We are a national postal operator and buy by open tender. Our sorting halls stand apart, and trailers of roll containers must cross open yards between them in all weathers.
We need an electric tow tractor that drives itself, and that one person can also drive from a closed cab.

1. Supply 100 tractors a year. Our price aim is EUR 60,000 each, and bids are compared on it.
2. Tow 6,000 kg on unbraked trailers at 1.5 m/s, with a steady pull of 1,200 N. Coupling and structure must bear 6,000 N when a train snatches.
3. Our trailers have 40 mm drawbar eyes to ISO 8755, 100 mm across and 30 mm thick, at heights of 250, 305 and 360 mm. One person couples them.
4. Stay within 2,200 mm length, 1,350 mm width, 2,500 mm height and 1,500 kg without driver.
5. Turn within an outer radius of 2.2 m. Stop within 30 mm of a mark.
6. Yards fall by up to 2.5 per cent over short lengths. The loaded train must start there, and stay parked there without power.
7. Work eight hours on one charge at an average draw of 1.8 kW. Our docks give 48 V and 150 A through contacts on the vehicle's left, 300 mm above the floor; our plugs give 50 A.
8. The battery must come out without lifting the cab.
9. Driverless running follows ISO 3691-4: see the lying 200 mm test piece, and stop the loaded train within the watched distance.
10. Carry a driver of 100 kg, dry and with a clear windscreen in winter.
11. A tractor without power must be towable.
12. Bearings, seals and tyres must be standard sizes that more than one maker sells.

# The design

**What the train asks of the wheels**

A pull of 1,200 N for 6,000 kg is a rolling resistance of 2 per cent. With 1,400 kg of tractor and driver the tyres must push 1,475 N. On a 2.5 per cent fall, 7,400 kg adds 1,815 N, so a start there takes 3,290 N.

The 1,500 kg cap leaves little for ballast, so I must drive where the weight is. I estimate that 55 to 66 per cent of 1,300 kg rests on the rear axle. A driven and steered front wheel would be the simplest unit, but the drawbar unloads it: at the hill start it keeps about 5.0 kN and needs a grip of 0.66. The rear axle gains that load, carries 8.7 kN and needs 0.38. The rear axle drives.

For steering I compare two wheels in front with one. With a 900 mm track and the inner wheel at 45 degrees, the bumper's corner runs at 2.58 m. A single front wheel at 45 degrees still runs at 2.23 m and misses. At 55 degrees, on a wheelbase of 1,155 mm, the turning centre lies 809 mm from the centreline and the corner runs at 1.99 m. So it is a three-wheeler, which also stands on all its wheels on any yard.

**Battery under the seat**

Four 12.8 V, 300 Ah modules hold 15.4 kWh against the 14.4 kWh of a shift. Behind the cab, the 470 mm wide tray would take the length from 1,980 to 2,450 mm. Above the floor, in the hood that carries the seat, it would have to leave through the cab. I lay it across the chassis between the axles, and it slides out through a hatch in the left side. The price is a cab floor 445 mm above the ground, which is a high step, and a hatch that leaves only 40 mm of side plate above it. The ledge and the 15 mm belly plate must carry past that gap. The high step also calls for a handhold, so a 264 mm grab handle stands inside each front pillar, 1,250 to 1,490 mm above the ground.

**Drive axle**

Two wheel motors would need a second inverter and a second spring brake, so the price aim decides for one motor and a bought differential. The motor gives 24 N m, 72 at peak. A single gear pair of 20 to 1 with 17 teeth of module 2 would need a wheel 680 mm across, against a tyre of 410. Two stages of 17 to 76 teeth do it. At 94 per cent efficiency the axle gets 450 N m, and 1,350 at peak. Steady running needs 302, the hill start 674.

At peak the last mesh carries 1,350 / 0.095 = 14.2 kN, so gears and toothed shafts are hobbed from 16MnCr5, case-hardened and ground. Each half shaft takes 675 N m. In a 22 mm hexagon that is about 340 MPa, which calls for tempered 42CrMo4. Hexagon bar needs only sawing, and broached flanges take it.

The shafts float inside S355 axle tubes that carry the wheels. At the inner bearing the tube is 40 mm outside and 27 inside. A load of 5.4 kN down and 3.3 kN forward, 37 mm out, gives 235 N m and 47 MPa, against a yield of 355. The notch at the bearing's shoulder and the blow of a kerb are still to be worked out. The axle hangs on two arms with rubber bushes and two rubber springs. Horns on the arms meet the deck after 6.5 mm of wheel travel, before gear case or tyres can.

**Steering by wire**

Turning the front wheel at standstill takes about 0.7 x 6.1 kN x 110 mm / √8 = 166 N m. A 1.27 N m servo through a 40 to 1 gearhead and a 17 to 85 gear pair gives about 220. The fork hangs in a crossed roller ring. Front braking of 2.4 kN at the floor, 480 mm below, makes an equivalent load of about 21 kN against a static rating of 76.8. An absolute sensor reads the fork itself, so gear play stays out of the angle. Welded blocks stop the fork at about 58 degrees.

**Coupling at three heights**

One jaw that slides up and down would need a lock of its own. Four fixed jaws with one 30 mm pin through all of them give three slots. The jaws' holes are 32 mm and the guide above them fits closer, so the pin may bear only in the guide and the lowest jaw, 197 mm apart. The middle slot is then the worst: 6,000 N bends the pin with 288 N m, or 109 MPa. A sprung bolt holds the pin down or up by two grooves that leave 19 mm of steel; at the upper one a pull in the top slot gives about 100 MPa. A niche in the cab's rear wall gives the hand room. Buttons at the rear wall's right edge inch the tractor back.

**Stopping a train that has no brakes**

On a safety stop the motor brakes the rear axle with 1.7 kN and the front drum gives 2.4 kN. That slows 7,400 kg at 0.55 m/s²: 2.0 m from 1.5 m/s, and 2.5 m with a third of a second of reaction. Down a 2.5 per cent fall the slope outweighs the rolling resistance by 340 N, and it takes 2.7 m. I watch 3 m. The front scanner's plane lies 140 mm above the floor and the rear one's at 130, so both cut the test piece. The 23 N m spring brake on the motor holds 23 x 20 / 0.205 = 2,240 N at the tyres. A lever latches it off for towing, and a valve in the cab floor leaves the drums to the pedal.

**Plate, tube and few tools**

At 100 a year I avoid press tools. The chassis is laser-cut S235, nearly all of it 10 to 20 mm thick, welded. The cab has two bent hoops of 80 x 40 x 3 tube under 3 mm sheet that curves one way only. Weldments of this size do not meet exactly, so the cab's feet have 18 mm holes for M10 bolts, 4 mm of play each way. The only patterns are for the two halves of the gear case, in sand-cast iron. One hub, turned from C45, serves all three wheels, with the same bearings and drum.

Motors, brakes, lidars, scanners, thermometer, seat, grab handles, glass and controls are bought. A 600 W heater blows fresh air onto the windscreen.

**Cables, assembly and service**

Battery and motor leads are 35 mm². Roof cables run inside the pillars and hoops, front cables under the floor and mostly outside the wheel well. The front brake hose and speed sensor lead reach the fork in level loops of about 55 mm radius, so steering bends them and does not twist them.

The closed axle goes up into the chassis first, then fork and front wheel, battery, electrics and cab interior. The equipped cab is lowered over them, and nose, doors, rear wheels and windscreen follow. Screwed covers open onto the steering gears and fuses.

**Check against the brief**

- Volume and price: not costed; the parts and hours must be priced for 100 a year before I bid. One motor, the shared hub, folded sheet and the lack of press tools serve the aim.
- Towing 6,000 kg at 1.5 m/s: met by calculation; 302 N m needed, 450 rated, and 1,475 x 1.5 / 0.94 = 2.4 kW of the motor's 4.5.
- 6,000 N snatch: met at the pin for a single pull, 109 MPa against a yield of about 650 for tempered 42CrMo4; fatigue at its sharp grooves is to be worked out; the coupling's plate and the chassis around the battery hatch are to be tested.
- Drawbar eyes: met at all three heights; the slots are at least 45 mm high for the 30 mm eye, with 60 mm from the pin's axis to the plate for its 50 mm radius. Latch and inching buttons are meant for one person, which is to be tried.
- Size: met, 1,980 x 1,200 x 2,260 mm over bumper, tail lamps and lidar.
- Mass: met at 1,300 kg; axle loads to be weighed.
- Turning: met, 1.99 m.
- Stopping within 30 mm: to be tested.
- Start on 2.5 per cent: torque is there, but above the motor's rating; heating to be tested.
- Parking there: met, 2,240 N against 1,815. Little is left for steeper ground. On ice it is missed: the rear tyres need a grip of at least 1,815 / 8,700 = 0.21. Wheel chocks with ice spikes must be added, as plain ones would slide too; they aren't in the model yet.
- Eight hours: to be tested with a new battery, missed with an aged one. The full nominal charge leaves 6 per cent in reserve, which is thin for an ageing battery or a long winter shift with the heater on. Ageing will use that up, so larger modules are needed, sized from their end-of-life capacity. Their bay is full, so the wheelbase must grow with them, and mass, length and turning radius must be worked out again. The model below still has the 300 Ah modules.
- Docks and plug: the 150 A contacts sit on the left, 300 mm up, beside a 50 A socket. Charging isn't shown: the modules make 51.2 V nominal, so the buyer must confirm that the 48 V chargers reach their full charging voltage.
- Battery removal: met, to the left; the pack is 470 mm wide with its top at 390, the hatch 476 wide and open up to 400.
- ISO 3691-4: scanner heights met; stopping to be tested. It asks a grip of about 0.36 in front, which ice will not give. Below 4 °C, read by a thermometer on the roof, the safety controller therefore holds the driverless train until staff report the yard gritted, and then keeps it to a speed tested there to stop within 3 m. A heated hall hides frost from the thermometer, so each switch-on sets the hold too, until staff report the yard free of ice or gritted. After a stop indoors a crossing is too short to cool the thermometer, so staff enter with a report of no ice the hour for which 4 °C or less is next forecast; the report then runs out and the hold returns. Pulling the train on the level already asks nearly 0.2 at the rear, so on bare ice it stands still and the need for all weathers is missed. This stays open until the buyer says whether staff will grit and report as described. The loaded start on a fall asks 0.38 and is to be tested on the gritted yard too.
- Driver and weather: cab, wiper and heater provided; sealing and demisting to be tested.
- Towing without power: met by calculation with a dolly, to be tried in a yard. Two hand releases free the brakes, but the steering has no hand drive and the fork no trail, so the front wheel does not follow a tow bar by itself. I therefore deliver a low jack and a dolly for 1,000 kg to each hall. The front wheel, which bears up to 6.1 kN, is strapped onto the dolly's turntable, at most 120 mm high; the dolly is steered by its own drawbar, and the tractor is drawn forward on its rear wheels at walking pace. The rear scanner, 104 mm above the floor and 334 mm behind the axle, then sinks by 120 x 334 / 1,155 = 35 mm and keeps 69 mm. On the dolly the front drum holds nothing, so the drawbar is coupled to a braked towing vehicle before the spring brake is latched off.
- Standard parts: met for 32008 and 6305 bearings, standard seals and 4.00-8 tyres; a second source for the crossed roller ring is to be confirmed.

design.py (build123d, millimetres) builds the pieces and their assembly, and ends with product, the parts list, where each made piece names the folder of its shop programs. Its other words: bodies: what moves as one, the first standing still; joins: how the copies of a body hold; joints: a tree, each at 0 in the pose drawn; stops: copies that meet at the end of a range; loops: pins that close a linkage; couples: gears, screws, belts and cables; rolls: how it runs on the floor; cables: drawn only; order: each copy with the way it comes from, and how far; show: about six seconds of the product at work; along: threaded on before the wire is fixed; slings: cloth or cord fast to two bodies; carries: the load of its use; yearly: how many are made in a year; spec: the ratings, loads, sizes and flows of such a product; drives: what moves each axis; tools: tool points with their payload; unit: two parts of one bought reducer or screw. Part 1 of 6:

FILE: design.py
"""Driverless electric tow tractor with cab, 6 t.

Sizes run X forward, Y left and Z up from the floor under the rear axle. The assembly is parked with its nose toward -Y.
"""
import math
from collections import namedtuple
from functools import cache

from build123d import *


SIDES = (1, -1)  # left, right
HANDS = [(1, 1, "Left"), (2, -1, "Right")]  # copy number, side, name
UP, DOWN, FORE, AFT = (0, 0, 1), (0, 0, -1), (1, 0, 0), (-1, 0, 0)
SHEET, HEAVY_SHEET, THIN_PLATE, PLATE, MID_PLATE, THICK_PLATE = 3, 4, 5, 10, 15, 20
BEND_R = 4  # inside, on the brake
LEAD_IN = 0.5
CLEARANCE = {3: 3.2, 4: 4.5, 5: 5.5, 6: 6.6, 8: 9, 10: 11, 12: 13.5, 16: 17.5}
PITCH = {3: 0.5, 4: 0.7, 5: 0.8, 6: 1, 8: 1.25, 10: 1.5, 12: 1.75, 16: 2, 35: 1.5}
RIVET_HOLE, RIVET_HEAD, RIVET_NECK, RIVET_L = 7, 0.6, 4.3, 9.8  # M5 rivet nut with reduced head
WELD_NUT = {6: (11, 5, 8), 8: (14, 6.5, 10.5)}  # DIN 929: across flats, height, hole

# Running gear
TYRE_R, TYRE_W, TRACK = 205, 110, 900
WHEELBASE = 1155
STEER_RANGE = 55

# Chassis
BELLY_Z, DECK_Z = 100, 440  # upper faces
BODY_Y, SKIRT_Y = 485, 512
TAIL_X, BODY_X = -300, 1325
INNER_Y = BODY_Y - PLATE
TAIL_Z, GUSSET_Z = 198, 375
ARCH = [(-272, TAIL_Z), (-255, 320, 120), (-175, 426, 90), (130, 426, 110), (222, 310, 140), (222, BELLY_Z)]
BULKHEAD_X = (225, 715)  # rear faces; the battery lies between them
LEDGE_Y, WELL_Y, WELL_R = 370, 225, 212
STEER_DECK_Z, STEER_DECK_HALF = 470, 132
FLOOR_Z, FLOOR_Y = DECK_Z + THIN_PLATE, 445
DUCT_Y, DUCT_Z, CROSS_X, RISER_X = 295, 385, 780, 1120  # cable way under the floor
PHASE_WAY, SIGNAL_WAY = (150, 190), (-260, 255)  # slots in the rear deck
DUCT_SLOT, PHASE_SLOT, SIGNAL_SLOT = (100, 50, 15), (40, 130, 15), (36, 70, 15)
RISER_SLOT, CROSS_SLOT, PANEL_SLOT = (100, 30, 12), (60, 50, 15), (76, 110, 20)
POWER_D, FEED_D, SIGNAL_D, CLIP_H, CLAMP_H = 11, 8, 5, 6, 9  # cables, and how high clips and clamps hold them
PIPE_Y, PIPE_Z, PIPE_HOLE, HOSE_Z = 450, DUCT_Z - 10, 20, 335  # brake lines
CLAMP_X, CLAMP_EAR, LOOP_X, LOOP_Z = WHEELBASE + 38, 16, WHEELBASE + 200, 403  # hose and lead reach the fork in level loops, which bend without twisting
CHARGE_X, CHARGE_Z, CHARGE_WAY, CHARGE_SLOT = (850, 1020), 300, (390, 400), (64, 30, 12)  # block and socket, and their leads' entry
BATTERY_HATCH, HATCH_LAP = (BULKHEAD_X[0] + PLATE + 2, 0, BULKHEAD_X[1] - 2, 400), 14  # the pack slides out to the left
FAN, FAN_Y, FAN_Z = (120, 38), 40, 360
INTAKE, INTAKE_CUT, INTAKE_X, INTAKE_Z = 204, 177, 108, 295  # filters in the battery cover
CASE_WINDOW = (-225, -85, -115, 85, 10)  # the gear case rises into the deck here
TAIL_LEAD_Y, INCH_LEAD_Y, STRIP_LEAD_X = 420, -340, (BODY_X + 22, BODY_X + 45)
BUMPER_X, BUMPER_R, STRIP = 1555, 130, 15
REAR_STRIP_Y, REAR_STRIP_Z, REAR_LEAD_Y = (95, 435), DECK_Z + 20, 140
REAR_SCAN_X, REAR_SCAN_Z, REAR_SCAN_WAY = TAIL_X + 10, TAIL_Z - 4 - PLATE, (TAIL_X + 40, -185)  # the rear scanner hangs under the hitch
BRACKET_Y, BRACKET_BOLT_X = 320, 1360
# The coupling takes a 40 mm drawbar eye to ISO 8755, 100 across and 30 thick, at heights of 250, 305 and 360
THROAT, PIN_D, HITCH_X, HITCH_Z, HITCH_STEP = 60, 30, -410, 305, 55
PIN_X = TAIL_X - PLATE - THROAT
JAW_Z = [HITCH_Z + (k - 1.5) * HITCH_STEP - PLATE / 2 + rise for k, rise in enumerate((0, 0, 0, 12))]  # the raised pin's point hangs in the rise
TOP_JAW, JAW_HOLE, JAW_SINK, JAW_FLARE, JAW_LIP, LATCH_Y, LATCH_TRAVEL = 25, PIN_D + 2, PIN_D + 6, 12, 2, 36, 6
GUIDE_L, PIN_POINT = 50, (18, 16)  # the point's tip and length
PIN_Z = JAW_Z[-1] + TOP_JAW + GUIDE_L
PIN_L, PIN_RAISED, PIN_LIFT, EYE_H = PIN_Z - JAW_Z[0] + PIN_POINT[1], 180, 183, 53

# Nose
NOSE_X, NOSE_Y, NOSE_Z, CREASE_Z = 1445, 395, 115, 823
BROW_X, BROW_Z, BROW_BACK = 1375, 1105, 1272
BROW_GAP, BROW_HOLE, BROW_WASHER = 5, 15, (6.4, 30, 4)  # shims and wide holes take 4 each way between nose and cab
COWL_LAP, COWL_LIP, COWL_PRESS = 20, 2, 0.3  # the cowl seal's lip on the nose's top
HATCH_Y, HATCH_Z = 226, (195, 437)
SCAN_Z, SCAN_WINDOW, SCAN_H = 140, 40, 142  # the plane cuts the lying 200 mm test piece of ISO 3691-4
SCAN_SLOT = [(-62, BELLY_Z), (62, BELLY_Z), (62, 205), (115, 228), (115, 250, 6), (-115, 250, 6), (-115, 228), (-62, 205)]

# Cab
CAB_REAR, CAB_FRONT, CAB_TOP, CAB_Y = -368, 1295, 2075, 494
KNEE_Z, RAKE_ANGLE, FRONT_R, REAR_R = 1030, 22, 280, 350
HOOP, TUBE, PILLAR, TUBE_WALL = 80, 40, 60, 3
HOOP_Y, CAB_IN = CAB_Y - TUBE / 2, CAB_Y - TUBE
SEAM_X, SEAM, ROOF_SEAM_X, REAR_SEAM_Z = 191, 13, 663, 1700
COWL_S, HEADER_S, GLASS_S, GLASS_Y, SCREEN = 100, 899, 880, 468, 6  # s runs up the rake from the knee
NICHE_Y, NICHE_X, NICHE_Z, WAIST_Z = 80, -298, 740, 1110
BACKLIGHT = (-400, 1140, 400, 1660)
FOOT_X, FOOT_Y, FOOT_HOLE, FOOT_WASHER = (-220, 130, 1170), 425, 18, (10.5, 34, 3)  # cab mounts, with 4 of play each way
SEAL, SEAL_FREE, PANE, LAP = 6, 8, 4, 10  # the foam seals are squeezed by a quarter
BEAD = 12  # rubber round the fixed panes
SKIN_Y = CAB_Y + SEAL  # inner face of the doors
SKIN_Z, SKIN_INSET, DOOR_X, QUARTER_X = (464, 2005), 70, 1240, -324
DOOR_TUBE, DOOR_WALL, DOOR_GAP, DOOR_WAIST_Z = 20, 2, 4, 1130
BOW_IN = HOOP + DOOR_GAP + DOOR_TUBE
STILE_X, STILE_Z = SEAM_X + PILLAR / 2 + DOOR_GAP, DECK_Z + TUBE + DOOR_GAP
QUARTER_UPPER, QUARTER_LOWER, DOOR_LOWER = (-288, 1141, 151, 1775), (-288, 511, 151, 1015), (261, 522, 1180, 972)
WINDOW_Z, WINDOW_X, WINDOW_INSET, DIVIDER_X = (1190, 1782), (279, 305), 153, 773
LOCK_X, LOCK_Z, LOCK_HOLES = 1135, 1077, [(-22, 0), (-40, 0)]
TONGUE_W, DOOR_SWITCH_X, DOOR_SWITCH_W, DOOR_SWITCH_GAP = 20, 1250, 24, 2
DOOR_SWITCH_H, TONGUE_FLAG = 14, (44, 68)  # the tongue's turned-in edges give the switch its standard target of 12 x 12
HINGE_Z, HINGE_HOLES, QUARTER_HINGE_X = (657, 1657), [(14, -14), (14, 14)], -392
QUARTER_HOLES, LEAF = [(84, -14), (84, 14)], 6
CHECK_X, WEBBING = SEAM_X + 290, 2  # check strap
GRAB_Z = 1370  # middle of the grab handles
STAY_LUG, STAY_Z, STAY_EYE, STAY_PISTON, STAY_STROKE = 6, CAB_TOP - HOOP - 15, 14, (65, 71), (-10, 65)  # gas strut
STAY_ENDS = [(SEAM_X + 260, CAB_IN + 12, CAB_TOP - HOOP - STAY_LUG), (SEAM_X + 70, SKIN_Y - DOOR_TUBE - 12, CAB_TOP - HOOP - DOOR_GAP - STAY_LUG)]  # on the hoop, on the door
SLIDER, SLIDER_Y, SLIDER_TRAVEL, SLIDER_ROOM = (WINDOW_X[0], WINDOW_Z[0], DIVIDER_X + 8, WINDOW_Z[1]), SKIN_Y - 3 * PANE, 80, 2.5
SHOE, SHOE_Z, SHOE_R, TRIM = THIN_PLATE, 390, 20, 15
SHOE_LIP, SHOE_FLARE = 1.5, 20  # lead-in
LOOM_Z, LOOM_X, LOOM_HOLE, SENSOR_HOLE, WIPER_HOLE = 900, 260, 25, 18, 21  # the looms' ways through pillars and hoops pass an M12 plug
LIDAR_X, PEDESTAL_Z, PEDESTAL_L, PEDESTAL_W, TOP_Z = 928, 2140, 88, 100, 2260
LAMP_Y, LAMP_ANGLE, WIPER_Y = -125, 33, -270
SHELF_X, SHELF_Y, SHELF_Z, SHELF_W = 1108, 542, 1600, 76
LIDAR_LEAD_Z = SHELF_Z + 22

# Inside the cab
HOOD_X, HOOD_Y, HOOD_Z, HOOD_FLANGE, HOOD_FOOT = (185, 715), 400, 860, 44, DECK_Z + HEAVY_SHEET
FUSE_HATCH, COVER_LAP = (-300, 490, 300, 760), 27
COVER_SEAM_Z, HOOD_VENT_Z = 606, 724
SEAT_X, SEAT_Y, SEAT_HOLES = 450, 120, [(x, y) for x in (-150, 150) for y in (-243, 243)]
CONSOLE_X, CONSOLE_Y, DASH_Z, DASH_X, DASH_Y = 1012, 345, 1100, 1216, 395
STEP_X, STEP_Z, PEDAL_X, PEDAL_PITCH, PEDAL_WAY = 895, 580, 985, 150, (930, 80)  # the footboard lies over the steering gear
TOE_X, TOE_Y, TOE_Z = (1080, 1284), (-100, 275), (800, 900)  # its roof leaves room for a 310 mm work shoe on either pedal
CONSOLE_HATCH, CONSOLE_LAP, SENSOR_HATCH = (-310, 480, -135, 1015), 22, (90, 84, 10)
HEATER_X, HEATER_Y, HEATER_INLET, HEATER_DROP, DEMIST_X, DEMIST_Y = 1170, -130, 60, 95, 1205, 250
COLUMN_TILT, COLUMN_L, WHEEL_D = 30, 345, 280
BOX_X, BOX_Y, BOX_Z = (-245, 115), 300, (460, 770)
BOX_WAY_Z, BOX_FLANGE = 655, 30
PANEL_X, PANEL_Y, PANEL_Z = (260, 675), 392, DECK_Z + 10
PACK_X, PACK_Y, MODULE, MODULE_PITCH, POLE_Y, SENSE_X = 475, -50, (380, 172, 250), 174, 50, 122
TRAY_X, TRAY_Y, TRAY_FLANGE, CLEAT_X, EAR_X, EAR = 195, (-425, 372), 36, 165, 220, 10
PACK_Z = BELLY_Z + HEAVY_SHEET + MODULE[2]
MODULE_Y = [PACK_Y + (k - 1.5) * MODULE_PITCH for k in range(4)]
PACK_ENDS = [PACK_Y + s * (2 * MODULE_PITCH + 1 + THIN_PLATE) for s in SIDES]  # outer faces
POLE_Z = PACK_Z + 12
POLE_WASHER = (8.4, 18, 2)  # DIN 6796, pressed flat
POLE_GRIP = SHEET + POLE_WASHER[2]
PACK_LID_X, PACK_TOP = 150, BATTERY_HATCH[3] - 10  # the lid's crown passes under the hatch's edge
LUG_L, LUG_D = 42, 14
LEAD_X, LEAD_Z, LEAD_SLOT = (86, 104), POLE_Z + LUG_D / 2, (60, 18, 8)  # plus and minus leave the pack lying flat
PLUG_L, PLUG_NOSE = 45, (50, 24, 28)
BOARD, STANDOFF = 1.6, 10
CONTROLLER_BOARD, FUSE_BOARD = (180, 100), (130, 70)
PLUG_X = {CONTROLLER_BOARD: (-71, -52, -33, -14, 14, 33, 52, 71), FUSE_BOARD: (-45, -29, -13, 13, 29, 45)}  # along both long edges
CONTROLLER_PLUGS = {"tail lamps": 0, "right roof lamp": 2, "left roof lamp": 3, "trailer": 6, "load feed": 8, "work lamp": 9, "wiper": 10,
                    "horn": 11, "fan": 12, "accelerator": 13, "column": 14, "logic feed": 15, "CAN": 4}
FUSE_PLUGS = {"load feed": 0, "safety": 1, "logic feed": 2, "computer": 4, "switch": 5, "supply": 7}

# Hubs, measured outward from the wheel's middle plane
WHEEL_PCD, WHEEL_PILOT, RIM_DISC, DRUM_WEB = 140, 94, 8, 6  # 3.00D-8 rim, 5 x M12
HUB_END, HUB_BACK, HUB_SEATS = 36, -47, (-18, 4)
TAPER, BALL = (40, 68, 19), (25, 62, 17)  # bearings 32008 and 6305
CUP_SEAT, RING_SEAT = TAPER[1] - 0.04, BALL[1] - 0.01  # P7 and K7
BACKPLATE_W, BRAKE_PCD, DRIVE_PCD, SEAL_LAND = -82, 90, 81, 50
NUT_D, SHAFT_AF, SHAFT_END, CAP_D = 35, 22, 54, 56
TAB_WASHER, TAB_SLOT, TAB_FLOOR = 1.25, 6, 14.8  # MB7 washer, and the slot in the thread that its tongue lies in
PULSE_R, PULSE_TEETH, PULSE_GAP, PULSE_GLAND = 54, 30, 1.5, 26  # speed of the front wheel
DRIVE_PIN, DRIVE_PIN_DEPTH, DRIVE_THREAD = (6, 20), 12, 15

# Axle gearing, measured along the axle from the case's joint
PINION_TEETH, WHEEL_TEETH, FIRST_MODULE, FINAL_MODULE = 17, 76, 2, 2.5
BACKLASH, END_FLOAT, SHIM, LAY_HUB = 0.12, 0.3, 0.5, 4
LAY_X = FINAL_MODULE * (PINION_TEETH + WHEEL_TEETH) / 2
INPUT_X = LAY_X + FIRST_MODULE * (PINION_TEETH + WHEEL_TEETH) / 2
FIRST_FACE, FINAL_FACE, CARRIER_D, CARRIER_PCD, DIFF_Z = (33, 57), (-35, 0), 110, 130, -15
CASE_TILT, CASE_R, CASE_WALL, CASE_ROOM, CASE_BACK, CASE_H, DRAFT = 33, (112, 98), 8, 62, 78, 90, 2
EAR_OUT, EAR_H, EAR_SEAT, SPOT_FACE = 9, 20, 18, 16
TUBE_PCD, TUBE_PILOT, TUBE_FLANGE = 94, 56, 12
MOTOR_D, MOTOR_L, MOTOR_PCD, MOTOR_PILOT, MOTOR_BORE, MOTOR_FLANGE = 184, 207, 164, 47, 22, 12
PARK_D, PARK_L, PARK_PCD, PARK_THREAD = 148, 63.9, 132, 20
RELEASE_Z, RELEASE_R, RELEASE_L, RELEASE_ANGLE = 28, PARK_D / 2 + 4, 165, 10  # the hand release's yoke and lever
ENCODER_BORE, READER_D, READER_H, READER_PCD = 20, 84, 19, 96
ARM_Y = TRACK / 2 + BACKPLATE_W - MID_PLATE / 2
PIVOT_X, PIVOT_Y, PIVOT_Z, BUSH_D, BUSH_L, BUSH_SLEEVE, EYE_D = 165, 341, 140, 60, 60, 36, 74  # 4.3 kN a side at peak pull, 2.1 MPa on the rubber
BUSH_SEAT, LUG_GAP = BUSH_D - 0.08, BUSH_L + 0.6  # the bolt draws the lugs onto the bush
SPRING_Y, SPRING_FREE, SPRING_SAG, STUD_L, BUMP_GAP = 335, 60, 2, 34, 10  # the standing load presses the springs by the sag
SPRING_H = SPRING_FREE - SPRING_SAG
SPRING_Z = DECK_Z - PLATE - SPRING_H

# Steering
RING_BORE, RING_D, RING_H, RING_PITCH, RING_PCD = 90, 210, 25, 147.5, (112, 187)
RING_Z, RING_LAND, RING_RECESS = STEER_DECK_Z - 3, 130, RING_D + 0.15
CROWN_Z, CROWN_R, CROWN_PILOT, STOP_R, STOP_ANGLE = 425, 112, 60, 130, 71
LEG_OUT = MID_PLATE - BACKPLATE_W
STEER_MODULE, STEER_TEETH, GEAR_HUB, GEAR_FACE = 3, 85, 6, 25
STEER_OFFSET = STEER_MODULE * (PINION_TEETH + STEER_TEETH) / 2
GEAR_Z = RING_Z + RING_H
PINION_Z, PINION_FACE, GEARHEAD_SHAFT = GEAR_Z + 4, 30, 20
BRIDGE_Z, POSTS = 555, [(x, y) for x in (-100, 100) for y in (-200, 125)]
GEARHEAD_PILOT, GEARHEAD_PCD, GEARHEAD_L, GEARHEAD_RATIO = 80, 100, 115, 40


# ---------------------------------------------------------------- places

def at(x, y, z, way=UP):
    """A place whose z axis points the given way."""
    return Location(Plane((x, y, z), x_dir=(0, 1, 0) if way[0] else (1, 0, 0), z_dir=way))


def outward(side, x, y, z):
    return at(x, side * y, z, (0, side, 0))


def spread(place, points, z=0):
    return [place * Pos(x, y, z) for x, y in points]


def polar(r, angle, x=0):
    return x + r * math.cos(math.radians(angle)), r * math.sin(math.radians(angle))


def bolt_circle(d, count, start=0, x=0):
    return [polar(d / 2, start + 360 * k / count, x) for k in range(count)]


def corners(x, y):
    return [(a * x, b * y) for a in SIDES for b in SIDES]


def rake_x(z, inset=0):
    """The front pillar's face at height z, or a line that far behind it."""
    angle = math.radians(RAKE_ANGLE)
    return CAB_FRONT - (z - KNEE_Z) * math.tan(angle) - inset / math.cos(angle)


def case_flank(along, side):
    return along * INPUT_X, side * (CASE_R[0] + along * (CASE_R[1] - CASE_R[0]) + EAR_OUT)


HERE, FLIP, PARKED = Location(), Rot(180, 0, 0), Rot(0, 0, -90)
RAKE = at(CAB_FRONT, 0, KNEE_Z, FORE) * Rot(-RAKE_ANGLE, 0, 0)
CASE = outward(1, 0, 0, TYRE_R) * Rot(0, 0, 180 + CASE_TILT)
LAY, INPUT = CASE * Pos(LAY_X, 0, 0), CASE * Pos(INPUT_X, 0, 0)
MOTOR = INPUT * Pos(0, 0, CASE_H)
PARK = MOTOR * Pos(0, 0, MOTOR_L)
RELEASE = PARK * Pos(0, 0, RELEASE_Z)
HUBS = [outward(s, 0, TRACK / 2, TYRE_R) for s in SIDES] + [outward(1, WHEELBASE, 0, TYRE_R)]
REAR_HUBS, FRONT_HUB = HUBS[:2], HUBS[2]
LATCH = outward(-1, PIN_X, LATCH_Y, JAW_Z[-1] + TOP_JAW / 2)
STEER = Pos(WHEELBASE, 0, 0)
STEER_DRIVE = STEER * Pos(0, -STEER_OFFSET, 0) * Rot(0, 0, -90)
GEARHEAD = STEER_DRIVE * Pos(0, 0, BRIDGE_Z)
DOOR_HINGES = [outward(s, SEAM_X, SKIN_Y + SHEET, z) for s in SIDES for z in HINGE_Z]
QUARTER_HINGES = [outward(s, QUARTER_HINGE_X, SKIN_Y + SHEET, z) for s in SIDES for z in HINGE_Z]
LOCKS = [outward(s, LOCK_X, SKIN_Y + SHEET, LOCK_Z) for s in SIDES]
HINGE_FOOT_HOLES = [at(CAB_REAR - SHEET - 4 - QUARTER_HINGE_X, y, -68, AFT) for y in (-14, 14)]
CHECK_ENDS = [(SKIN_Y - DOOR_TUBE - RIVET_HEAD, CAB_TOP - BOW_IN + DOOR_TUBE / 2), (CAB_IN - RIVET_HEAD, CAB_TOP - HOOP + 18)]  # on the door, on the hoop
STAY_PINS = [Pos(x, s * y, z) for s in SIDES for x, y, z in STAY_ENDS]
STAY_RUN = [door - hoop for hoop, door in zip(*STAY_ENDS)][:2]
STAYS = [Location(Plane((STAY_ENDS[0][0], s * STAY_ENDS[0][1], STAY_Z), x_dir=(STAY_RUN[0], s * STAY_RUN[1], 0), z_dir=UP)) for s in SIDES]
HOSE_CLAMPS = [at(CLAMP_X, s * y, LOOP_Z, (0, way, 0)) * Rot(0, 0, 90 * way) for s in (-1, 1) for y, way in ((WELL_Y, -s), (LEG_OUT, s))]  # on the well wall, on the fork
BROW_CENTRE = Pos(rake_x(CAB_TOP - FRONT_R, FRONT_R), 0, CAB_TOP - FRONT_R)
BOX_FLOOR = BOX_Z[0] + SHEET
PEDAL_ENTRY = Pos(*PEDAL_WAY, FLOOR_Z - THIN_PLATE / 2) * Rot(0, 0, 90)
BOX_MOUNTS = [(x, s * 200) for x in (-205, 60) for s in SIDES]
CASE_EARS = ([polar(CASE_R[0] + EAR_OUT, a) for a in (90, 150, 210, 270)] + [(INPUT_X + CASE_R[1] + EAR_OUT, 0)]
             + [case_flank(along, s) for along in (0.5, 0.9) for s in SIDES])
CASE_DOWELS = [polar(CASE_R[0] + EAR_OUT, 180), case_flank(0.25, 1)]
CASE_PLUGS = [polar(86, 90 + CASE_TILT), (LAY_X, -72)]  # drain, and breather that the oil goes in by


def board_holes(size):
    return corners(size[0] / 2 - 5, size[1] / 2 - 5) + [(0, s * (size[1] / 2 - 5)) for s in SIDES]


# Bought units that stand on a foot and are held by M5 screws: what they stand on, their holes and their places.
Seat = namedtuple("Seat", "host holes places")
FOOT, SOCKET_H, LEAD_HOLE = 4, 10, 14
ROOF_Z, WALL_X = CAB_TOP + SHEET, CAB_REAR - SHEET
CASES = {  # length, width, height, sockets
    "Traction inverter": (170, 230, 80, 7), "Steering drive": (110, 90, 60, 8), "Converter": (160, 100, 60, 3),
    "Battery manager": (140, 120, 45, 8), "Main contactor": (60, 66, 75, 4), "Charge contactor": (60, 66, 75, 4), "Socket contactor": (50, 50, 55, 4),
    "Key relay": (50, 50, 55, 4), "Main fuse": (40, 70, 35, 2), "Socket fuse": (30, 50, 30, 2), "Branch fuses": (50, 66, 35, 6), "Battery connector": (80, 70, 40, 4),
    "Plus block": (40, 70, 35, 2), "Minus block": (100, 70, 35, 4), "Signal block": (60, 70, 30, 6),
    "Navigation computer": (170, 180, 80, 4), "Safety controller": (100, 180, 90, 20), "Ethernet switch": (100, 100, 45, 10), "Radio": (80, 70, 35, 2),
    "Horn": (70, 70, 50, 1), "Brake actuator": (130, 150, 110, 12),
}


def cased(name, host, x, y):
    length, width = CASES[name][:2]
    holes = corners(length / 2 + 7, width / 2 - 8) if width > 70 else [(s * (length / 2 + 7), 0) for s in SIDES]
    if host == "pack":
        return Seat(host, holes, [outward(1, x, PACK_ENDS[0], y)])
    return Seat(host, holes, [Pos(x, y, {"panel": PANEL_Z, "box": BOX_FLOOR, "bumper": BELLY_Z, "belly": BELLY_Z}[host])])


SEATS = {
    "Roof lidar": Seat("pedestal", corners(31, 37), [Pos(LIDAR_X, 0, PEDESTAL_Z)]),
    "Depth camera": Seat("pedestal", [(-30, 45), (30, 45)], [at(LIDAR_X + PEDESTAL_L / 2 + SHEET, 0, 2072, FORE)]),
    "Side lidar": Seat("shelf", corners(30, 30), [Pos(SHELF_X, s * SHELF_Y, SHELF_Z) for s in SIDES]),
    "Safety scanner": Seat("bumper", corners(30, 64), [Pos(NOSE_X + 3, 0, BELLY_Z)]),
    "Rear scanner": Seat("scanner shelf", corners(30, 60), [at(REAR_SCAN_X, 0, REAR_SCAN_Z, DOWN)]),
    "Antenna": Seat("roof", [(-34, 0), (34, 0)], [Pos(322, 0, ROOF_Z)]),
    "Thermometer": Seat("roof", [(-32, 0), (32, 0)], [Pos(380, 200, ROOF_Z)]),
    "Roof lamp": Seat("roof", [(-16, 0), (16, 0)], [Pos(420, s * 425, ROOF_Z) * Rot(0, 0, 90 - 90 * s) for s in SIDES]),
    "Tail lamp": Seat("rear wall", [(-16, 0), (16, 0)], [at(WALL_X, s * 436, 1200, AFT) * Rot(0, 0, -90 * s) for s in SIDES]),
    "Work lamp": Seat("visor", [(-76, 0), (76, 0)], [BROW_CENTRE * at(0, LAMP_Y, 0, FORE) * Rot(-LAMP_ANGLE, 0, 0) * Pos(0, 0, FRONT_R + SHEET)]),
    "Mirror": Seat("hoop", [(0, -22), (0, 22)], [outward(s, 1078, CAB_Y, 1493) for s in SIDES]),
    "Pillar cover": Seat("hoop", [(0, -38), (0, 38)],
                         [at(rake_x(LIDAR_LEAD_Z, HOOP / 2), s * CAB_IN, LIDAR_LEAD_Z, (0, -s, 0)) * Rot(0, 0, s * RAKE_ANGLE) for s in SIDES]),
    "Grab handle": Seat("hoop", [(0, y) for y in (-168, -148, 148, 168)],
                        [at(rake_x(GRAB_Z, HOOP / 2), s * CAB_IN, GRAB_Z, (0, -s, 0)) * Rot(0, 0, s * RAKE_ANGLE) for s in SIDES]),
    "Stop station": Seat("hoop", [(-78, 0), (-104, 0)], [outward(s, 1250, CAB_Y, 1288) for s in SIDES]),
    "Wiper motor": Seat("header", [(-52, 0), (52, 0)], [RAKE * Pos(WIPER_Y, HEADER_S + 8, -TUBE) * Rot(0, 180, 0)]),
    "Steering column": Seat("dash", corners(56, 56), [Pos(1128, SEAT_Y, DASH_Z)]),
    "Operator panel": Seat("dash", [(0, -102), (0, 102)], [Pos(1075, -190, DASH_Z)]),
    "Brake reservoir": Seat("dash", [(-32, 0), (32, 0)], [Pos(1160, 0, DASH_Z)]),
    "Accelerator base": Seat("footboard", corners(60, 50), [Pos(PEDAL_X, SEAT_Y - PEDAL_PITCH, STEP_Z)]),
    "Brake pedal base": Seat("footboard", corners(60, 50), [Pos(PEDAL_X, SEAT_Y, STEP_Z)]),
    "Towing valve": Seat("floor", [(-34, 0), (34, 0)], [Pos(850, -180, FLOOR_Z)]),
    "Door switch": Seat("hoop", [(-18, 0), (18, 0)],
                        [at(DOOR_SWITCH_X, s * CAB_IN, LOCK_Z - (TONGUE_W + DOOR_SWITCH_W) / 2 - DOOR_SWITCH_GAP, (0, -s, 0)) for s in SIDES]),
    "Wheel sensor": Seat("fork leg", [(-16, 12), (16, 12)], [outward(1, WHEELBASE, LEG_OUT, TYRE_R + PULSE_R)]),
    "Intake filter": Seat("battery cover", corners(95, 95), [outward(1, PACK_X + s * INTAKE_X, BODY_Y + HEAVY_SHEET, INTAKE_Z) for s in SIDES]),
    "Angle sensor": Seat("bridge", [(0, -27), (0, 27)], [STEER * Pos(0, 0, BRIDGE_Z)]),
    "Inching station": Seat("rear wall", [(0, -82), (0, 82)], [at(WALL_X, -410, 950, AFT)]),  # worked from beside the tractor
    "Trailer socket": Seat("rear wall", [(-38, 0), (38, 0)], [at(WALL_X, 170, 650, AFT)]),
    "Charging block": Seat("side", corners(85, 25), [outward(1, CHARGE_X[0], BODY_Y, CHARGE_Z)]),
    "Charging socket": Seat("side", [(-42, 0), (42, 0)], [outward(1, CHARGE_X[1], BODY_Y, CHARGE_Z)]),
    "Battery switch": Seat("hood", [(-42, 0), (42, 0)], [Pos(520, -190, HOOD_Z)]),
    "Heat sink": Seat("panel", corners(60, 190), [at(365, 20, DECK_Z, DOWN)]),  # under inverter and converter
    "Cooling fan": Seat("bulkhead", corners(52.5, 52.5), [at(BULKHEAD_X[0], FAN_Y, FAN_Z, AFT)]),
    "Cab heater": Seat("under dash", [(0, -104), (0, 104)], [at(HEATER_X, HEATER_Y, DASH_Z - THIN_PLATE, DOWN)]),
    **{name: cased(name, *where) for name, where in {
        "Traction inverter": ("panel", 365, 80), "Steering drive": ("panel", 600, -300), "Converter": ("panel", 365, -110),
        "Signal block": ("panel", 350, -260), "Main contactor": ("panel", 610, -50), "Charge contactor": ("panel", 610, 310),
        "Plus block": ("panel", 610, 120), "Branch fuses": ("panel", 610, 35), "Minus block": ("panel", 590, -180), "Navigation computer": ("box", -125, 0),
        "Safety controller": ("box", -110, -195), "Ethernet switch": ("box", -110, 215), "Radio": ("box", 20, 248), "Horn": ("bumper", 1382, 170),
        "Key relay": ("panel", 515, -10), "Socket contactor": ("panel", 610, 225), "Socket fuse": ("panel", 515, 190), "Brake actuator": ("belly", 815, -60),
        "Battery manager": ("pack", 540, 175), "Main fuse": ("pack", PACK_X + LEAD_X[0], 278), "Battery connector": ("pack", 375, 255),
    }.items()},
}
CONTROLLER, FUSES = Pos(35, -95, BOX_FLOOR + STANDOFF) * Rot(0, 0, 90), Pos(35, 90, BOX_FLOOR + STANDOFF) * Rot(0, 0, 90)
STANDOFFS = spread(CONTROLLER, board_holes(CONTROLLER_BOARD)) + spread(FUSES, board_holes(FUSE_BOARD))


def unit_screws(seat):
    return [screw for place in seat.places for screw in spread(place, seat.holes, FOOT)]


RIVETED, THIN = ("roof", "rear wall", "visor", "hoop", "header", "box", "hood", "battery cover"), ("pedestal", "shelf", "dash", "under dash", "floor", "footboard", "pack")


def screw_for(seat):
    return "Long unit screw" if seat.host in RIVETED else "Short unit screw" if seat.host in THIN else "Unit screw"


# Screws: standard, thread, length, and the places of their heads
# All but those in nylon-insert nuts and on the poles take medium thread locker, which also seals those that enter the gear case.
Screw = namedtuple("Screw", "standard d length places")
CAP, HEX, BUTTON = "ISO4762", "ISO4017", "ISO7380"
SCREWS = {
    **{name: Screw(CAP, 5, length, [screw for seat in SEATS.values() if screw_for(seat) == name for screw in unit_screws(seat)])
       for name, length in (("Short unit screw", 10), ("Unit screw", 12), ("Long unit screw", 16))},
    "Cab bolt": Screw(HEX, 10, 25, [Pos(x, s * FOOT_Y, DECK_Z + PLATE + FOOT_WASHER[2]) for s in SIDES for x in FOOT_X]),
    "Bumper bolt": Screw(HEX, 12, 30, [Pos(BRACKET_BOLT_X, s * BRACKET_Y + y, NOSE_Z) for s in SIDES for y in (-35, 35)]),
    "Nose bolt": Screw(BUTTON, 10, 30, [at(NOSE_X - 22, s * BRACKET_Y + y, BELLY_Z - MID_PLATE, DOWN) for s in SIDES for y in (-35, 35)]),
    "Brow screw": Screw(BUTTON, 6, 25, [Pos(CAB_FRONT + 26, y, BROW_Z + BROW_WASHER[2]) for y in (-360, 0, 360)]),
    "Hatch screw": Screw(BUTTON, 6, 12, [at(NOSE_X + SHEET, s * (HATCH_Y - 12), z, FORE) for s in SIDES for z in (HATCH_Z[0] + 12, HATCH_Z[1] - 12)]),
    "Hitch bolt": Screw(HEX, 16, 30, spread(at(TAIL_X - PLATE, 0, HITCH_Z, AFT), corners(88, 70))),
    "Floor screw": Screw(BUTTON, 6, 12, [Pos(x, s * 420, FLOOR_Z) for s in SIDES for x in (750, 1100)]),
    "Hood screw": Screw(CAP, 8, 12, [Pos(x, s * (HOOD_Y + 30), HOOD_FOOT) for s in SIDES for x in (270, 670)]),
    "Seat bolt": Screw(CAP, 8, 16, spread(Pos(SEAT_X, SEAT_Y, HOOD_Z), SEAT_HOLES, 5)),
    "Console screw": Screw(CAP, 6, 16, [Pos(x, s * (CONSOLE_Y + 36), FLOOR_Z + HEAVY_SHEET) for s in SIDES for x in (1050, 1260)]),
    "Panel screw": Screw(CAP, 6, 20, [Pos(x, s * (PANEL_Y - 11), PANEL_Z) for s in SIDES for x in (PANEL_X[0] + 20, PANEL_X[1] - 20)]),
    "Tray screw": Screw(CAP, 8, 16, [Pos(PACK_X + s * CLEAT_X, TRAY_Y[1] - 14, BELLY_Z + HEAVY_SHEET) for s in SIDES]),
    "Pack screw": Screw(CAP, 8, 25, [Pos(PACK_X + s * EAR_X, y, PACK_Z + SHEET) for y in MODULE_Y for s in SIDES]),
    "Pole screw": Screw(CAP, 8, 16, [Pos(PACK_X, y + s * POLE_Y, POLE_Z + POLE_GRIP) for y in MODULE_Y for s in (-1, 1)]),
    "Box screw": Screw(CAP, 8, 12, spread(HERE, BOX_MOUNTS, BOX_FLOOR)),
    "Lid screw": Screw(BUTTON, 6, 12, [Pos(x, s * 220, BOX_Z[1]) for s in SIDES for x in (BOX_X[0] - 20, BOX_X[1] + 20)]),
    "Board screw": Screw(CAP, 3, 6, [place * Pos(0, 0, BOARD) for place in STANDOFFS]),
    "Hinge screw": Screw(BUTTON, 5, 8, [screw for hinge in DOOR_HINGES for screw in spread(hinge, HINGE_HOLES)]),
    "Lock screw": Screw(BUTTON, 4, 12, [screw for lock in LOCKS for screw in spread(lock, LOCK_HOLES)]),
    "Leaf screw": Screw(BUTTON, 5, 8, [screw * FLIP for hinge in QUARTER_HINGES for screw in spread(hinge, QUARTER_HOLES, -SHEET)]),
    "Hinge foot screw": Screw(BUTTON, 5, 16, [hinge * hole for hinge in QUARTER_HINGES for hole in HINGE_FOOT_HOLES]),
    "Quarter screw": Screw(BUTTON, 5, 20, [outward(s, SEAM_X - 21, SKIN_Y + SHEET, z) for s in SIDES for z in (495, 1078, 1900)]),
    "Wheel bolt": Screw(HEX, 12, 30, [screw for hub in HUBS for screw in spread(hub, bolt_circle(WHEEL_PCD, 5), RIM_DISC / 2)]),
    "Drive screw": Screw(CAP, 6, 25, [screw for hub in REAR_HUBS for screw in spread(hub, bolt_circle(DRIVE_PCD, 8), HUB_END + PLATE + SHEET)]),
    "Backplate screw": Screw(CAP, 8, 25, [screw * FLIP for hub in HUBS for screw in spread(hub, bolt_circle(BRAKE_PCD, 4, 45), BACKPLATE_W - MID_PLATE)]),
    "Pivot bolt": Screw(HEX, 12, 100, [outward(s, PIVOT_X, PIVOT_Y + LUG_GAP / 2 + PLATE, PIVOT_Z) for s in SIDES]),
    "Tube screw": Screw(CAP, 10, 30, [screw for way in (HERE, FLIP) for screw in spread(CASE * way, bolt_circle(TUBE_PCD, 6, 30), CASE_H + TUBE_FLANGE)]),
    "Case screw": Screw(CAP, 8, 35, spread(CASE * FLIP, CASE_EARS, EAR_SEAT)),
    "Final gear screw": Screw(CAP, 10, 45, spread(CASE * FLIP, bolt_circle(CARRIER_PCD, 8), -FINAL_FACE[0])),
    "Motor screw": Screw(CAP, 8, 25, spread(MOTOR, bolt_circle(MOTOR_PCD, 4, 45), MOTOR_FLANGE)),
    "Brake screw": Screw(CAP, 6, 80, spread(PARK, bolt_circle(PARK_PCD, 3), PARK_L)),
    "Reader screw": Screw(CAP, 4, 12, spread(PARK, bolt_circle(READER_PCD, 3, 60), PARK_L + FOOT)),
    "Ring screw": Screw(CAP, 8, 30, spread(STEER, bolt_circle(RING_PCD[1], 12, 15), GEAR_Z - 8.6)),
    "Fork screw": Screw(CAP, 8, 60, [screw * FLIP for screw in spread(STEER, bolt_circle(RING_PCD[0], 6), CROWN_Z)]),
    "Steering gear screw": Screw(CAP, 8, 50, spread(STEER, bolt_circle(RING_PCD[0], 6, 30), GEAR_Z + GEAR_HUB + GEAR_FACE)),
    "Bridge screw": Screw(CAP, 10, 100, spread(STEER, POSTS, BRIDGE_Z)),
    "Gearhead screw": Screw(CAP, 6, 20, spread(GEARHEAD, bolt_circle(GEARHEAD_PCD, 4, 45), PLATE)),
    "Pinion screw": Screw(CAP, 6, 16, [STEER_DRIVE * Pos(0, 0, PINION_Z - SHEET) * FLIP]),
    "Cover screw": Screw(BUTTON, 6, 12, [at(HOOD_X[1] + SHEET, s * (FUSE_HATCH[2] + 14), z, FORE) for s in SIDES
                                         for z in (FUSE_HATCH[1] + 20, COVER_SEAM_Z - 20, COVER_SEAM_Z + 20, FUSE_HATCH[3] - 20)]),
    "Battery cover screw": Screw(BUTTON, 6, 12, [outward(1, x, BODY_Y + HEAVY_SHEET, z) for x, z in
                                                 [(x, z) for x in (BATTERY_HATCH[0] - 6, BATTERY_HATCH[2] + 6) for z in (125, 250, 375)]
                                                 + [(PACK_X + x, BATTERY_HATCH[3] + 15) for x in (-150, 0, 150)]]),
    "Check screw": Screw(BUTTON, 5, 12, [at(CHECK_X, s * (y - WEBBING), z, (0, -s, 0)) for s in SIDES for y, z in CHECK_ENDS]),
    "Clamp screw": Screw(CAP, 5, 12, [clamp * Pos(CLAMP_EAR, 0, FOOT) for clamp in HOSE_CLAMPS]),
    "Pulse wheel screw": Screw(CAP, 6, 12, spread(FRONT_HUB, bolt_circle(DRIVE_PCD, 4), HUB_END + SHEET)),
    "Console cover screw": Screw(BUTTON, 6, 12, [at(CONSOLE_X - SHEET, y, z, AFT) for y in (CONSOLE_HATCH[0] - 12, CONSOLE_HATCH[2] + 12)
                                                 for z in (CONSOLE_HATCH[1] + 60, CONSOLE_HATCH[3] - 60)]),
    "Sensor cover screw": Screw(BUTTON, 5, 8, [Pos(WHEELBASE + 12, s * (SENSOR_HATCH[1] / 2 + 12), STEP_Z + SHEET) for s in SIDES]),
}


def under(name, depth, side=0):
    return [place * Pos(0, 0, -depth) for place in SCREWS[name].places if place.position.Y * side >= 0]


def under_units(host, side=0):
    return [place * Pos(0, 0, -FOOT) for seat in SEATS.values() if seat.host == host for place in unit_screws(seat) if place.position.Y * side >= 0]


def behind_sheet(name, depth):
    return [place * FLIP for place in under(name, depth)]


# Nuts in sheet and tube that is thinner than the screw is thick, by the copy that carries them
NUTS = {
    "Rivet nut": {
        "Roof-1": under_units("roof"), "Visor-1": under_units("visor"), "Header-1": under_units("header"), "Control box-1": under_units("box"),
        "Hood-1": under_units("hood"), "Battery cover-1": under_units("battery cover"), "Rear wall-1": under_units("rear wall") + under("Hinge foot screw", FOOT),
        **{f"{hand} hoop-1": under_units("hoop", side) + under("Check screw", WEBBING + RIVET_HEAD, side)[1:] for _, side, hand in HANDS},
        **{f"{hand} pillar-1": under("Quarter screw", SHEET + SEAL, side) for _, side, hand in HANDS},
        **{f"Door bow-{k}": under("Check screw", WEBBING + RIVET_HEAD, side)[:1] for k, side, _ in HANDS},
    },
    "Small weld nut": {"Front wall-1": behind_sheet("Brow screw", BROW_WASHER[2] + HEAVY_SHEET + BROW_GAP + SHEET),
                       "Nose shell-1": behind_sheet("Hatch screw", SHEET + HEAVY_SHEET), "Console-1": behind_sheet("Console cover screw", 2 * SHEET),
                       "Control box-1": behind_sheet("Lid screw", 2 * SHEET), "Hood front-1": behind_sheet("Cover screw", 2 * SHEET)},
    "Large weld nut": {"Hood-1": behind_sheet("Seat bolt", THIN_PLATE + HEAVY_SHEET), "Battery tray-1": behind_sheet("Pack screw", SHEET + EAR + HEAVY_SHEET)},
}


# ---------------------------------------------------------------- sketches and features

def course(points, offset=0, closed=False):
    """Lines and arcs through corners (x, y) or (x, y, radius), moved to the left by offset."""
    spots, ends, edges = [Vector(*p[:2]) for p in points], [], []
    for k, spot in enumerate(spots):
        before, after = spot - spots[k - 1], spots[(k + 1) % len(spots)] - spot
        if not closed:
            before, after = after if k == 0 else before, before if k == len(spots) - 1 else after
        before, after = before.normalized(), after.normalized()
        turn = math.atan2(before.cross(after).Z, before.dot(after))
        left = Vector(UP).cross(before + after).normalized()
        corner = spot + left * (offset / math.cos(turn / 2))
        radius = max(points[k][2] - offset * math.copysign(1, turn), 0) if any(points[k][2:]) else 0
        reach = radius * math.tan(abs(turn) / 2)
        ends.append((corner - before * reach, corner + left * math.copysign(radius / math.cos(turn / 2) - radius, turn), corner + after * reach))
    for k, (start, middle, end) in enumerate(ends):
        if (k or closed) and (start - ends[k - 1][2]).length > 1e-6:
            edges.append(Edge.make_line(ends[k - 1][2], start))
        if (end - start).length > 1e-6:
            edges.append(Edge.make_three_point_arc(start, middle, end))
    return edges


def outline(points, inset=0):
    """A face from corners that run anticlockwise."""
    return Face(Wire(course(points, inset, closed=True)))


def band(points, near, far):
    """The strip between two offsets to the left of an open course."""
    a, b = course(points, near), course(points, far)
    return Face(Wire([*a, Edge.make_line(a[-1] @ 1, b[-1] @ 1), *b, Edge.make_line(b[0] @ 0, a[0] @ 0)]))


def rect(x0, y0, x1, y1, r=0, inset=0):
    return outline([(x0, y0, r), (x1, y0, r), (x1, y1, r), (x0, y1, r)], inset)


def oblong(length, width, r=0, x=0, y=0):
    return rect(x - length / 2, y - width / 2, x + length / 2, y + width / 2, r)


def disc(d, x=0, y=0):
    return Face(Wire.make_circle(d / 2, Plane((x, y, 0))))


def hexagon(across_flats):
    return outline(bolt_circle(across_flats / math.cos(math.pi / 6), 6))


def both_sides(points):
    """The left half of a plan, rear to front, and its mirror image."""
    return [(p[0], -p[1], *p[2:]) for p in points] + points[::-1]


def pad(axis, start, end, sketch, mode=Mode.ADD):
    """Extrudes a sketch along "x" (drawn in y, z), "y" (in x, z), "z" (in x, y), or a place's own z."""
    if axis == "y":
        start, end = -start, -end
    plane = {"x": Plane.YZ, "y": Plane.XZ, "z": Plane.XY}[axis] if isinstance(axis, str) else Plane(axis)
    extrude(plane.offset(min(start, end)) * sketch, amount=abs(end - start), dir=plane.z_dir, mode=mode)


def pocket(axis, start, end, sketch):
    pad(axis, start, end, sketch, Mode.SUBTRACT)


def spin(points, mode=Mode.ADD):
    """Revolves corners (radius, z) about z."""
    revolve(Plane.XZ * outline(points), Axis.Z, mode=mode)


def drill(places, d, depth):
    with Locations(*places):
        Cylinder(d / 2, depth, align=(Align.CENTER, Align.CENTER, Align.MAX), mode=Mode.SUBTRACT)


def tap_for(*names, depth=None, origin=HERE):
    for screw in map(SCREWS.get, names):
        drill([origin.inverse() * p for p in screw.places], screw.d, depth or screw.length + 6)


def clear_for(*names, origin=HERE):
    for screw in map(SCREWS.get, names):
        drill([origin.inverse() * p for p in screw.places], CLEARANCE[screw.d], screw.length)


def nut_holes(name, origin=HERE):
    screw = SCREWS[name]
    drill([origin.inverse() * p for p in screw.places], WELD_NUT[screw.d][2] if screw.d in WELD_NUT else RIVET_HOLE, screw.length)


def seat_units(host, depth, lead=0, origin=HERE):
    """Holes for threads or rivet nuts, and a hole for the lead, for each unit that stands on this host."""
    for seat in SEATS.values():
        if seat.host == host:
            drill([origin.inverse() * p for p in unit_screws(seat)], RIVET_HOLE if host in RIVETED else 5, FOOT + depth)
            if lead:
                drill([origin.inverse() * p for p in seat.places], lead, depth)


def foot(name, sketch):
    pad("z", 0, FOOT, sketch)
    drill(spread(HERE, SEATS[name].holes, FOOT), CLEARANCE[5], FOOT)
    if SEATS[name].host in RIVETED:  # the gasket that lies round the nuts' heads is drawn as part of the foot
        drill(spread(HERE, SEATS[name].holes, RIVET_HEAD), 9, RIVET_HEAD)


def stepped(steps, inside=False):
    """Corners (radius, z) of a turned face from [z, diameter, z, diameter, ..., z]; proud corners get a lead-in."""
    zs, rs, way, points = steps[::2], [d / 2 for d in steps[1::2]], -1 if inside else 1, []
    for k, r in enumerate(rs):
        for z, near, toward in ((zs[k], k - 1, 1), (zs[k + 1], k + 1, -1)):
            proud = r > 0 and (near in (-1, len(rs)) or way * (r - rs[near]) > LEAD_IN)
            points += [(r - way * LEAD_IN, z), (r, z + toward * LEAD_IN)][::toward] if proud else [(r, z)]
    return points


def turn(outside, inside=None):
    spin(stepped(outside) + stepped(inside or [outside[0], 0, outside[-1]], inside=True)[::-1])


def groove(low, d, high):
    spin([(d / 2, low), (d, low), (d, high), (d / 2, high)], Mode.SUBTRACT)


def gear_outline(module, teeth):
    """Involute teeth of 20 degrees; the first lies on +x."""
    pressure, pitch_r = math.radians(20), module * teeth / 2
    base, tip, root = pitch_r * math.cos(pressure), pitch_r + 1.1 * module, pitch_r - 1.25 * module
    low = max(base, root)
    radii = [low + (tip - low) * (k / 5) ** 1.5 for k in range(6)]

    def flank(r, tooth, side):
        roll = math.acos(min(base / r, 1))
        half = (math.pi * module / 2 - BACKLASH) / (2 * pitch_r) + math.tan(pressure) - pressure - math.tan(roll) + roll
        return Vector(*polar(r, 360 * tooth / teeth + side * math.degrees(half)))

    edges = []
    for k in range(teeth):
        for side in SIDES:
            edges.append(Edge.make_spline([flank(r, k, side) for r in radii]))
            if root < base:
                edges.append(Edge.make_line(flank(root, k, side), flank(base, k, side)))
        edges += [Edge.make_line(flank(tip, k, -1), flank(tip, k, 1)), Edge.make_line(flank(root, k, 1), flank(root, k + 1, -1))]
    return Face(Wire(edges))


# ---------------------------------------------------------------- chassis

def make_belly_plate():
    with BuildPart() as plate:
        pad("z", BELLY_Z - MID_PLATE, BELLY_Z, rect(BULKHEAD_X[0] - 5, STRIP - SKIRT_Y, BODY_X, SKIRT_Y - STRIP, 5))
        pocket("z", 0, BELLY_Z, disc(2 * WELL_R, WHEELBASE))
        tap_for("Tray screw")
        seat_units("belly", MID_PLATE)
    return plate.part


def side_plate(side):
    profile = [(BODY_X, BELLY_Z), (BODY_X, DECK_Z), (CAB_REAR, DECK_Z), (CAB_REAR, DECK_Z - 12), (TAIL_X, GUSSET_Z, 20), (TAIL_X, TAIL_Z), *ARCH]
    with BuildPart() as plate:
        pad("y", side * INNER_Y, side * BODY_Y, outline(profile))
        if side > 0:
            pocket("y", INNER_Y, BODY_Y, rect(*BATTERY_HATCH, 15))
            seat_units("side", PLATE, lead=44)
            tap_for("Battery cover screw")
    return plate.part


def make_left_side_plate():
    return side_plate(1)


def make_right_side_plate():
    return side_plate(-1)


def make_battery_cover():
    rear, _, front, top = BATTERY_HATCH
    with BuildPart() as cover:  # the cooling air comes in by its two filters
        pad("y", BODY_Y, BODY_Y + HEAVY_SHEET, rect(rear - HATCH_LAP, BELLY_Z + 2, front + HATCH_LAP, top + 2 * HATCH_LAP, 6))
        for place in SEATS["Intake filter"].places:
            pocket(place, -HEAVY_SHEET, 0, oblong(INTAKE_CUT, INTAKE_CUT, 10))
        seat_units("battery cover", HEAVY_SHEET)
        clear_for("Battery cover screw")
    return cover.part

def make_intake_filter():
    clear, pitch, depth = INTAKE_CUT - 9, 21, 18
    with BuildPart() as vent:  # the louvres shed water outward; the mat behind them is drawn solid
        foot("Intake filter", oblong(INTAKE, INTAKE, 6))
        pad("z", -depth, depth, oblong(INTAKE_CUT - 1, INTAKE_CUT - 1, 10))
        pocket("z", -6, depth, oblong(clear, clear, 6))
        for k in range(clear // pitch):
            top = k * pitch - clear / 2 - 2
            pad("x", -clear / 2, clear / 2, outline([(top, 0), (top + 3, 0), (top + pitch + 3, depth), (top + pitch, depth)]))
    return vent.part


def make_tray_cleat():
    lip = HEAVY_SHEET + 0.3
    with BuildPart() as cleat:  # the battery tray's far edge slides under it
        pad("x", -PLATE / 2, PLATE / 2, outline([(-45, 0), (0, 0), (0, lip), (10, lip), (18, lip + 4), (18, 26, 4), (-45, 26, 12)]))
    return cleat.part


def make_rear_plate():
    with BuildPart() as plate:
        pad("x", TAIL_X, TAIL_X + THICK_PLATE, rect(-INNER_Y, TAIL_Z, INNER_Y, DECK_Z - PLATE))
        pocket("x", TAIL_X, TAIL_X + THICK_PLATE, rect(-40, 340, 40, 405, 15))  # the gear case's last ear swings here
        tap_for("Hitch bolt")
    return plate.part


def make_rear_bulkhead():
    with BuildPart() as plate:
        pad("x", 0, PLATE, rect(-INNER_Y, BELLY_Z, INNER_Y, DECK_Z - PLATE))
        for s in SIDES:
            pocket("x", 0, PLATE, disc(PIPE_HOLE, s * PIPE_Y, PIPE_Z))
        seat_units("bulkhead", PLATE, FAN[0] - 8, Pos(BULKHEAD_X[0], 0, 0))
    return plate.part


def make_front_bulkhead():
    with BuildPart() as plate:
        pad("x", 0, PLATE, rect(-INNER_Y, BELLY_Z, INNER_Y, DECK_Z - PLATE))
        pad("x", 0, PLATE, rect(0.5 - LEDGE_Y, BELLY_Z, LEDGE_Y - 0.5, DECK_Z))  # carries the floor
        for s in SIDES:
            pocket("x", 0, PLATE, oblong(*DUCT_SLOT, s * DUCT_Y, DUCT_Z))
            pocket("x", 0, PLATE, disc(PIPE_HOLE, s * PIPE_Y, PIPE_Z))
        pocket("x", 0, PLATE, oblong(*CHARGE_SLOT, *CHARGE_WAY))
    return plate.part


def make_rear_deck():
    with BuildPart() as plate:
        pad("z", DECK_Z - PLATE, DECK_Z, rect(CAB_REAR, -INNER_Y, BULKHEAD_X[0] + PLATE, INNER_Y))
        for way in (oblong(126, 140, 10, CAB_REAR), oblong(*PHASE_SLOT, *PHASE_WAY), oblong(*SIGNAL_SLOT, *SIGNAL_WAY), rect(*CASE_WINDOW), disc(PIPE_HOLE, *REAR_SCAN_WAY)):
            pocket("z", 0, DECK_Z, way)
        drill([Pos(0, s * SPRING_Y, DECK_Z) for s in SIDES], CLEARANCE[16], PLATE)
        drill(spread(HERE, BOX_MOUNTS, DECK_Z), 8, PLATE)
        tap_for("Cab bolt")
    return plate.part


def make_deck_cap():
    with BuildPart() as plate:
        pad("z", DECK_Z, DECK_Z + HEAVY_SHEET, rect(*CASE_WINDOW, -LAP))
    return plate.part


def make_ledge():
    with BuildPart() as plate:
        pad("z", -PLATE / 2, PLATE / 2, rect(BULKHEAD_X[0] + PLATE, LEDGE_Y, BODY_X, INNER_Y))
        tap_for("Cab bolt", "Floor screw", "Hood screw", "Panel screw", "Console screw", origin=Pos(0, 0, DECK_Z - PLATE / 2))
    return plate.part


def make_well_wall():
    with BuildPart() as plate:
        pad("y", -PLATE / 2, PLATE / 2, rect(BULKHEAD_X[1] + PLATE, BELLY_Z, BODY_X, DECK_Z))
        pad("y", -PLATE / 2, PLATE / 2, rect(WHEELBASE - STEER_DECK_HALF, DECK_Z, WHEELBASE + STEER_DECK_HALF, STEER_DECK_Z - THICK_PLATE))
        pocket("y", -PLATE, PLATE, oblong(*CROSS_SLOT, CROSS_X, DUCT_Z))
        pocket("y", -PLATE, PLATE, disc(120, WHEELBASE, TYRE_R))  # the front axle goes in here
        pocket("y", -PLATE, PLATE, disc(5, CLAMP_X, LOOP_Z - CLAMP_EAR))
    return plate.part


STEER_DECK = (-STEER_DECK_HALF, -WELL_Y - 22, CAB_FRONT - WHEELBASE - 5, WELL_Y + 22, 5)


def make_deck_seal():
    with BuildPart() as strip:  # presses on floor and front wall, and shuts the wheel well off from the cab
        pad("z", FLOOR_Z - 2, FLOOR_Z + 18, rect(*STEER_DECK, -7))
        pocket("z", DECK_Z, STEER_DECK_Z, rect(*STEER_DECK))
    return strip.part


def make_steering_deck(machined=True):
    with BuildPart() as plate:
        pad("z", -THICK_PLATE, 0, rect(*STEER_DECK))
        pocket("z", -THICK_PLATE, 0, disc(160))
        if machined:
            pocket("z", RING_Z - STEER_DECK_Z, 0, disc(RING_RECESS))  # centres the slewing ring
            tap_for("Ring screw", "Bridge screw", origin=STEER * Pos(0, 0, STEER_DECK_Z))
    return plate.part


def make_steering_stop():
    with BuildPart() as block:
        pad("z", -THICK_PLATE, 0, oblong(24, 24, 2))
    return block.part


def make_pivot_lug():
    reach = BULKHEAD_X[0] - PIVOT_X
    with BuildPart() as lug:
        pad("y", -PLATE / 2, PLATE / 2, outline([(-26, -26, 22), (reach, BELLY_Z - PIVOT_Z), (reach, 70), (-26, 26, 22)]))
        pocket("y", -PLATE, PLATE, disc(12.6))
    return lug.part


def make_bumper_bracket():
    with BuildPart() as plate:
        pad("z", 0, MID_PLATE, rect(-110, -60, 25, 60, 5))
        clear_for("Bumper bolt", origin=Pos(BRACKET_BOLT_X, BRACKET_Y, BELLY_Z))
    return plate.part


BUMPER = both_sides([(BODY_X + 1, SKIRT_Y - STRIP), (BUMPER_X, SKIRT_Y - STRIP, BUMPER_R)])


def make_bumper():
    with BuildPart() as plate:
        pad("z", BELLY_Z - MID_PLATE, BELLY_Z, outline(BUMPER))
        pocket("z", 0, BELLY_Z, disc(2 * WELL_R, WHEELBASE))
        tap_for("Bumper bolt")
        clear_for("Nose bolt")
        seat_units("bumper", MID_PLATE)
    return plate.part


def make_contact_strip():
    with BuildPart() as strip:
        pad("z", BELLY_Z - MID_PLATE, BELLY_Z, band(BUMPER, -STRIP, 0))
    return strip.part


def make_side_strip():
    with BuildPart() as strip:
        pad("x", BULKHEAD_X[0], BODY_X, oblong(STRIP, MID_PLATE, 2))
    return strip.part


def make_rear_strip():
    depth, half = WALL_X - HITCH_X, (REAR_STRIP_Y[1] - REAR_STRIP_Y[0]) / 2
    with BuildPart() as strip:
        pad("x", -half, half, outline([(-15, 0), (15, 0), (12, depth, 10), (-12, depth, 10)]))
    return strip.part


def make_hitch_plate():
    with BuildPart() as plate:
        pad("x", TAIL_X - PLATE, TAIL_X, rect(-115, REAR_SCAN_Z + PLATE, 115, HITCH_Z + 115, 10))
        clear_for("Hitch bolt")
    return plate.part


def make_scanner_shelf():
    with BuildPart() as shelf:  # carries the rear scanner, and roofs it against a falling drawbar
        pad("z", REAR_SCAN_Z, REAR_SCAN_Z + PLATE, oblong(116, 150, 15, REAR_SCAN_X))
        seat_units("scanner shelf", PLATE)
    return shelf.part


def flare(z, way):
    """Bevels a jaw from its lip at height z, upward or downward, so that the eye is led in and can pitch."""
    tip, run = HITCH_X - PIN_X, 30
    high = z + way * run * math.tan(math.radians(JAW_FLARE))
    pocket("y", -THROAT, THROAT, outline([(tip, z), (tip + run, high), (tip, high)]))


def make_hitch_jaw(machined=True):
    with BuildPart() as jaw:
        pad("z", 0, PLATE, outline(both_sides([(HITCH_X - PIN_X, 50, 40), (THROAT, 60)])))
        if machined:
            with Locations((0, 0, PLATE)):
                CounterSinkHole(JAW_HOLE / 2, JAW_SINK / 2, counter_sink_angle=90)
            for way in SIDES:
                flare((PLATE + way * JAW_LIP) / 2, way)
    return jaw.part


JAW_LATCH = Pos(-PIN_X, 0, -JAW_Z[-1]) * LATCH


def make_top_jaw(machined=True):
    with BuildPart() as jaw:
        pad("z", 0, TOP_JAW, outline(both_sides([(HITCH_X - PIN_X, LATCH_Y, 30), (24, LATCH_Y, 10), (THROAT, 50)])))
        if machined:
            pocket("z", 0, TOP_JAW, disc(JAW_HOLE))
            drill([JAW_LATCH], 12, LATCH_Y)
            flare((PLATE - JAW_LIP) / 2, -1)
    return jaw.part


PIN_GUIDE, PIN_GUIDE_BORE = [0, 50, GUIDE_L], [0, PIN_D + 0.5, GUIDE_L]


def make_pin_guide():
    with BuildPart() as guide:  # keeps the raised pin upright within a degree
        turn(PIN_GUIDE, PIN_GUIDE_BORE)
    return guide.part


def make_latch_body():
    with BuildPart() as body:
        turn([-20, 12, 1])
        pad("z", 0, 7, hexagon(14))
        pocket("z", -20, 7, disc(6.06))
    return body.part


def make_latch_bolt():
    with BuildPart() as bolt:
        turn([-20 - LATCH_TRAVEL, 6, 9])
        spin([(0, 7), (8, 7), (8, 14, 6), (12.5, 21, 2), (12.5, 31, 6), (0, 31)])
    return bolt.part


PIN_GROOVES = [(-drop - 3.5, 19, -drop + 3.5) for drop in (GUIDE_L + TOP_JAW / 2, GUIDE_L + TOP_JAW / 2 + PIN_RAISED)]  # the latch holds the pin down and up
HITCH_PIN = [-PIN_L, PIN_D, 0, 44, 12, PIN_D, NICHE_Z - PIN_LIFT - EYE_H - PIN_Z]  # 30 mm towing pin, captive under the top of its niche
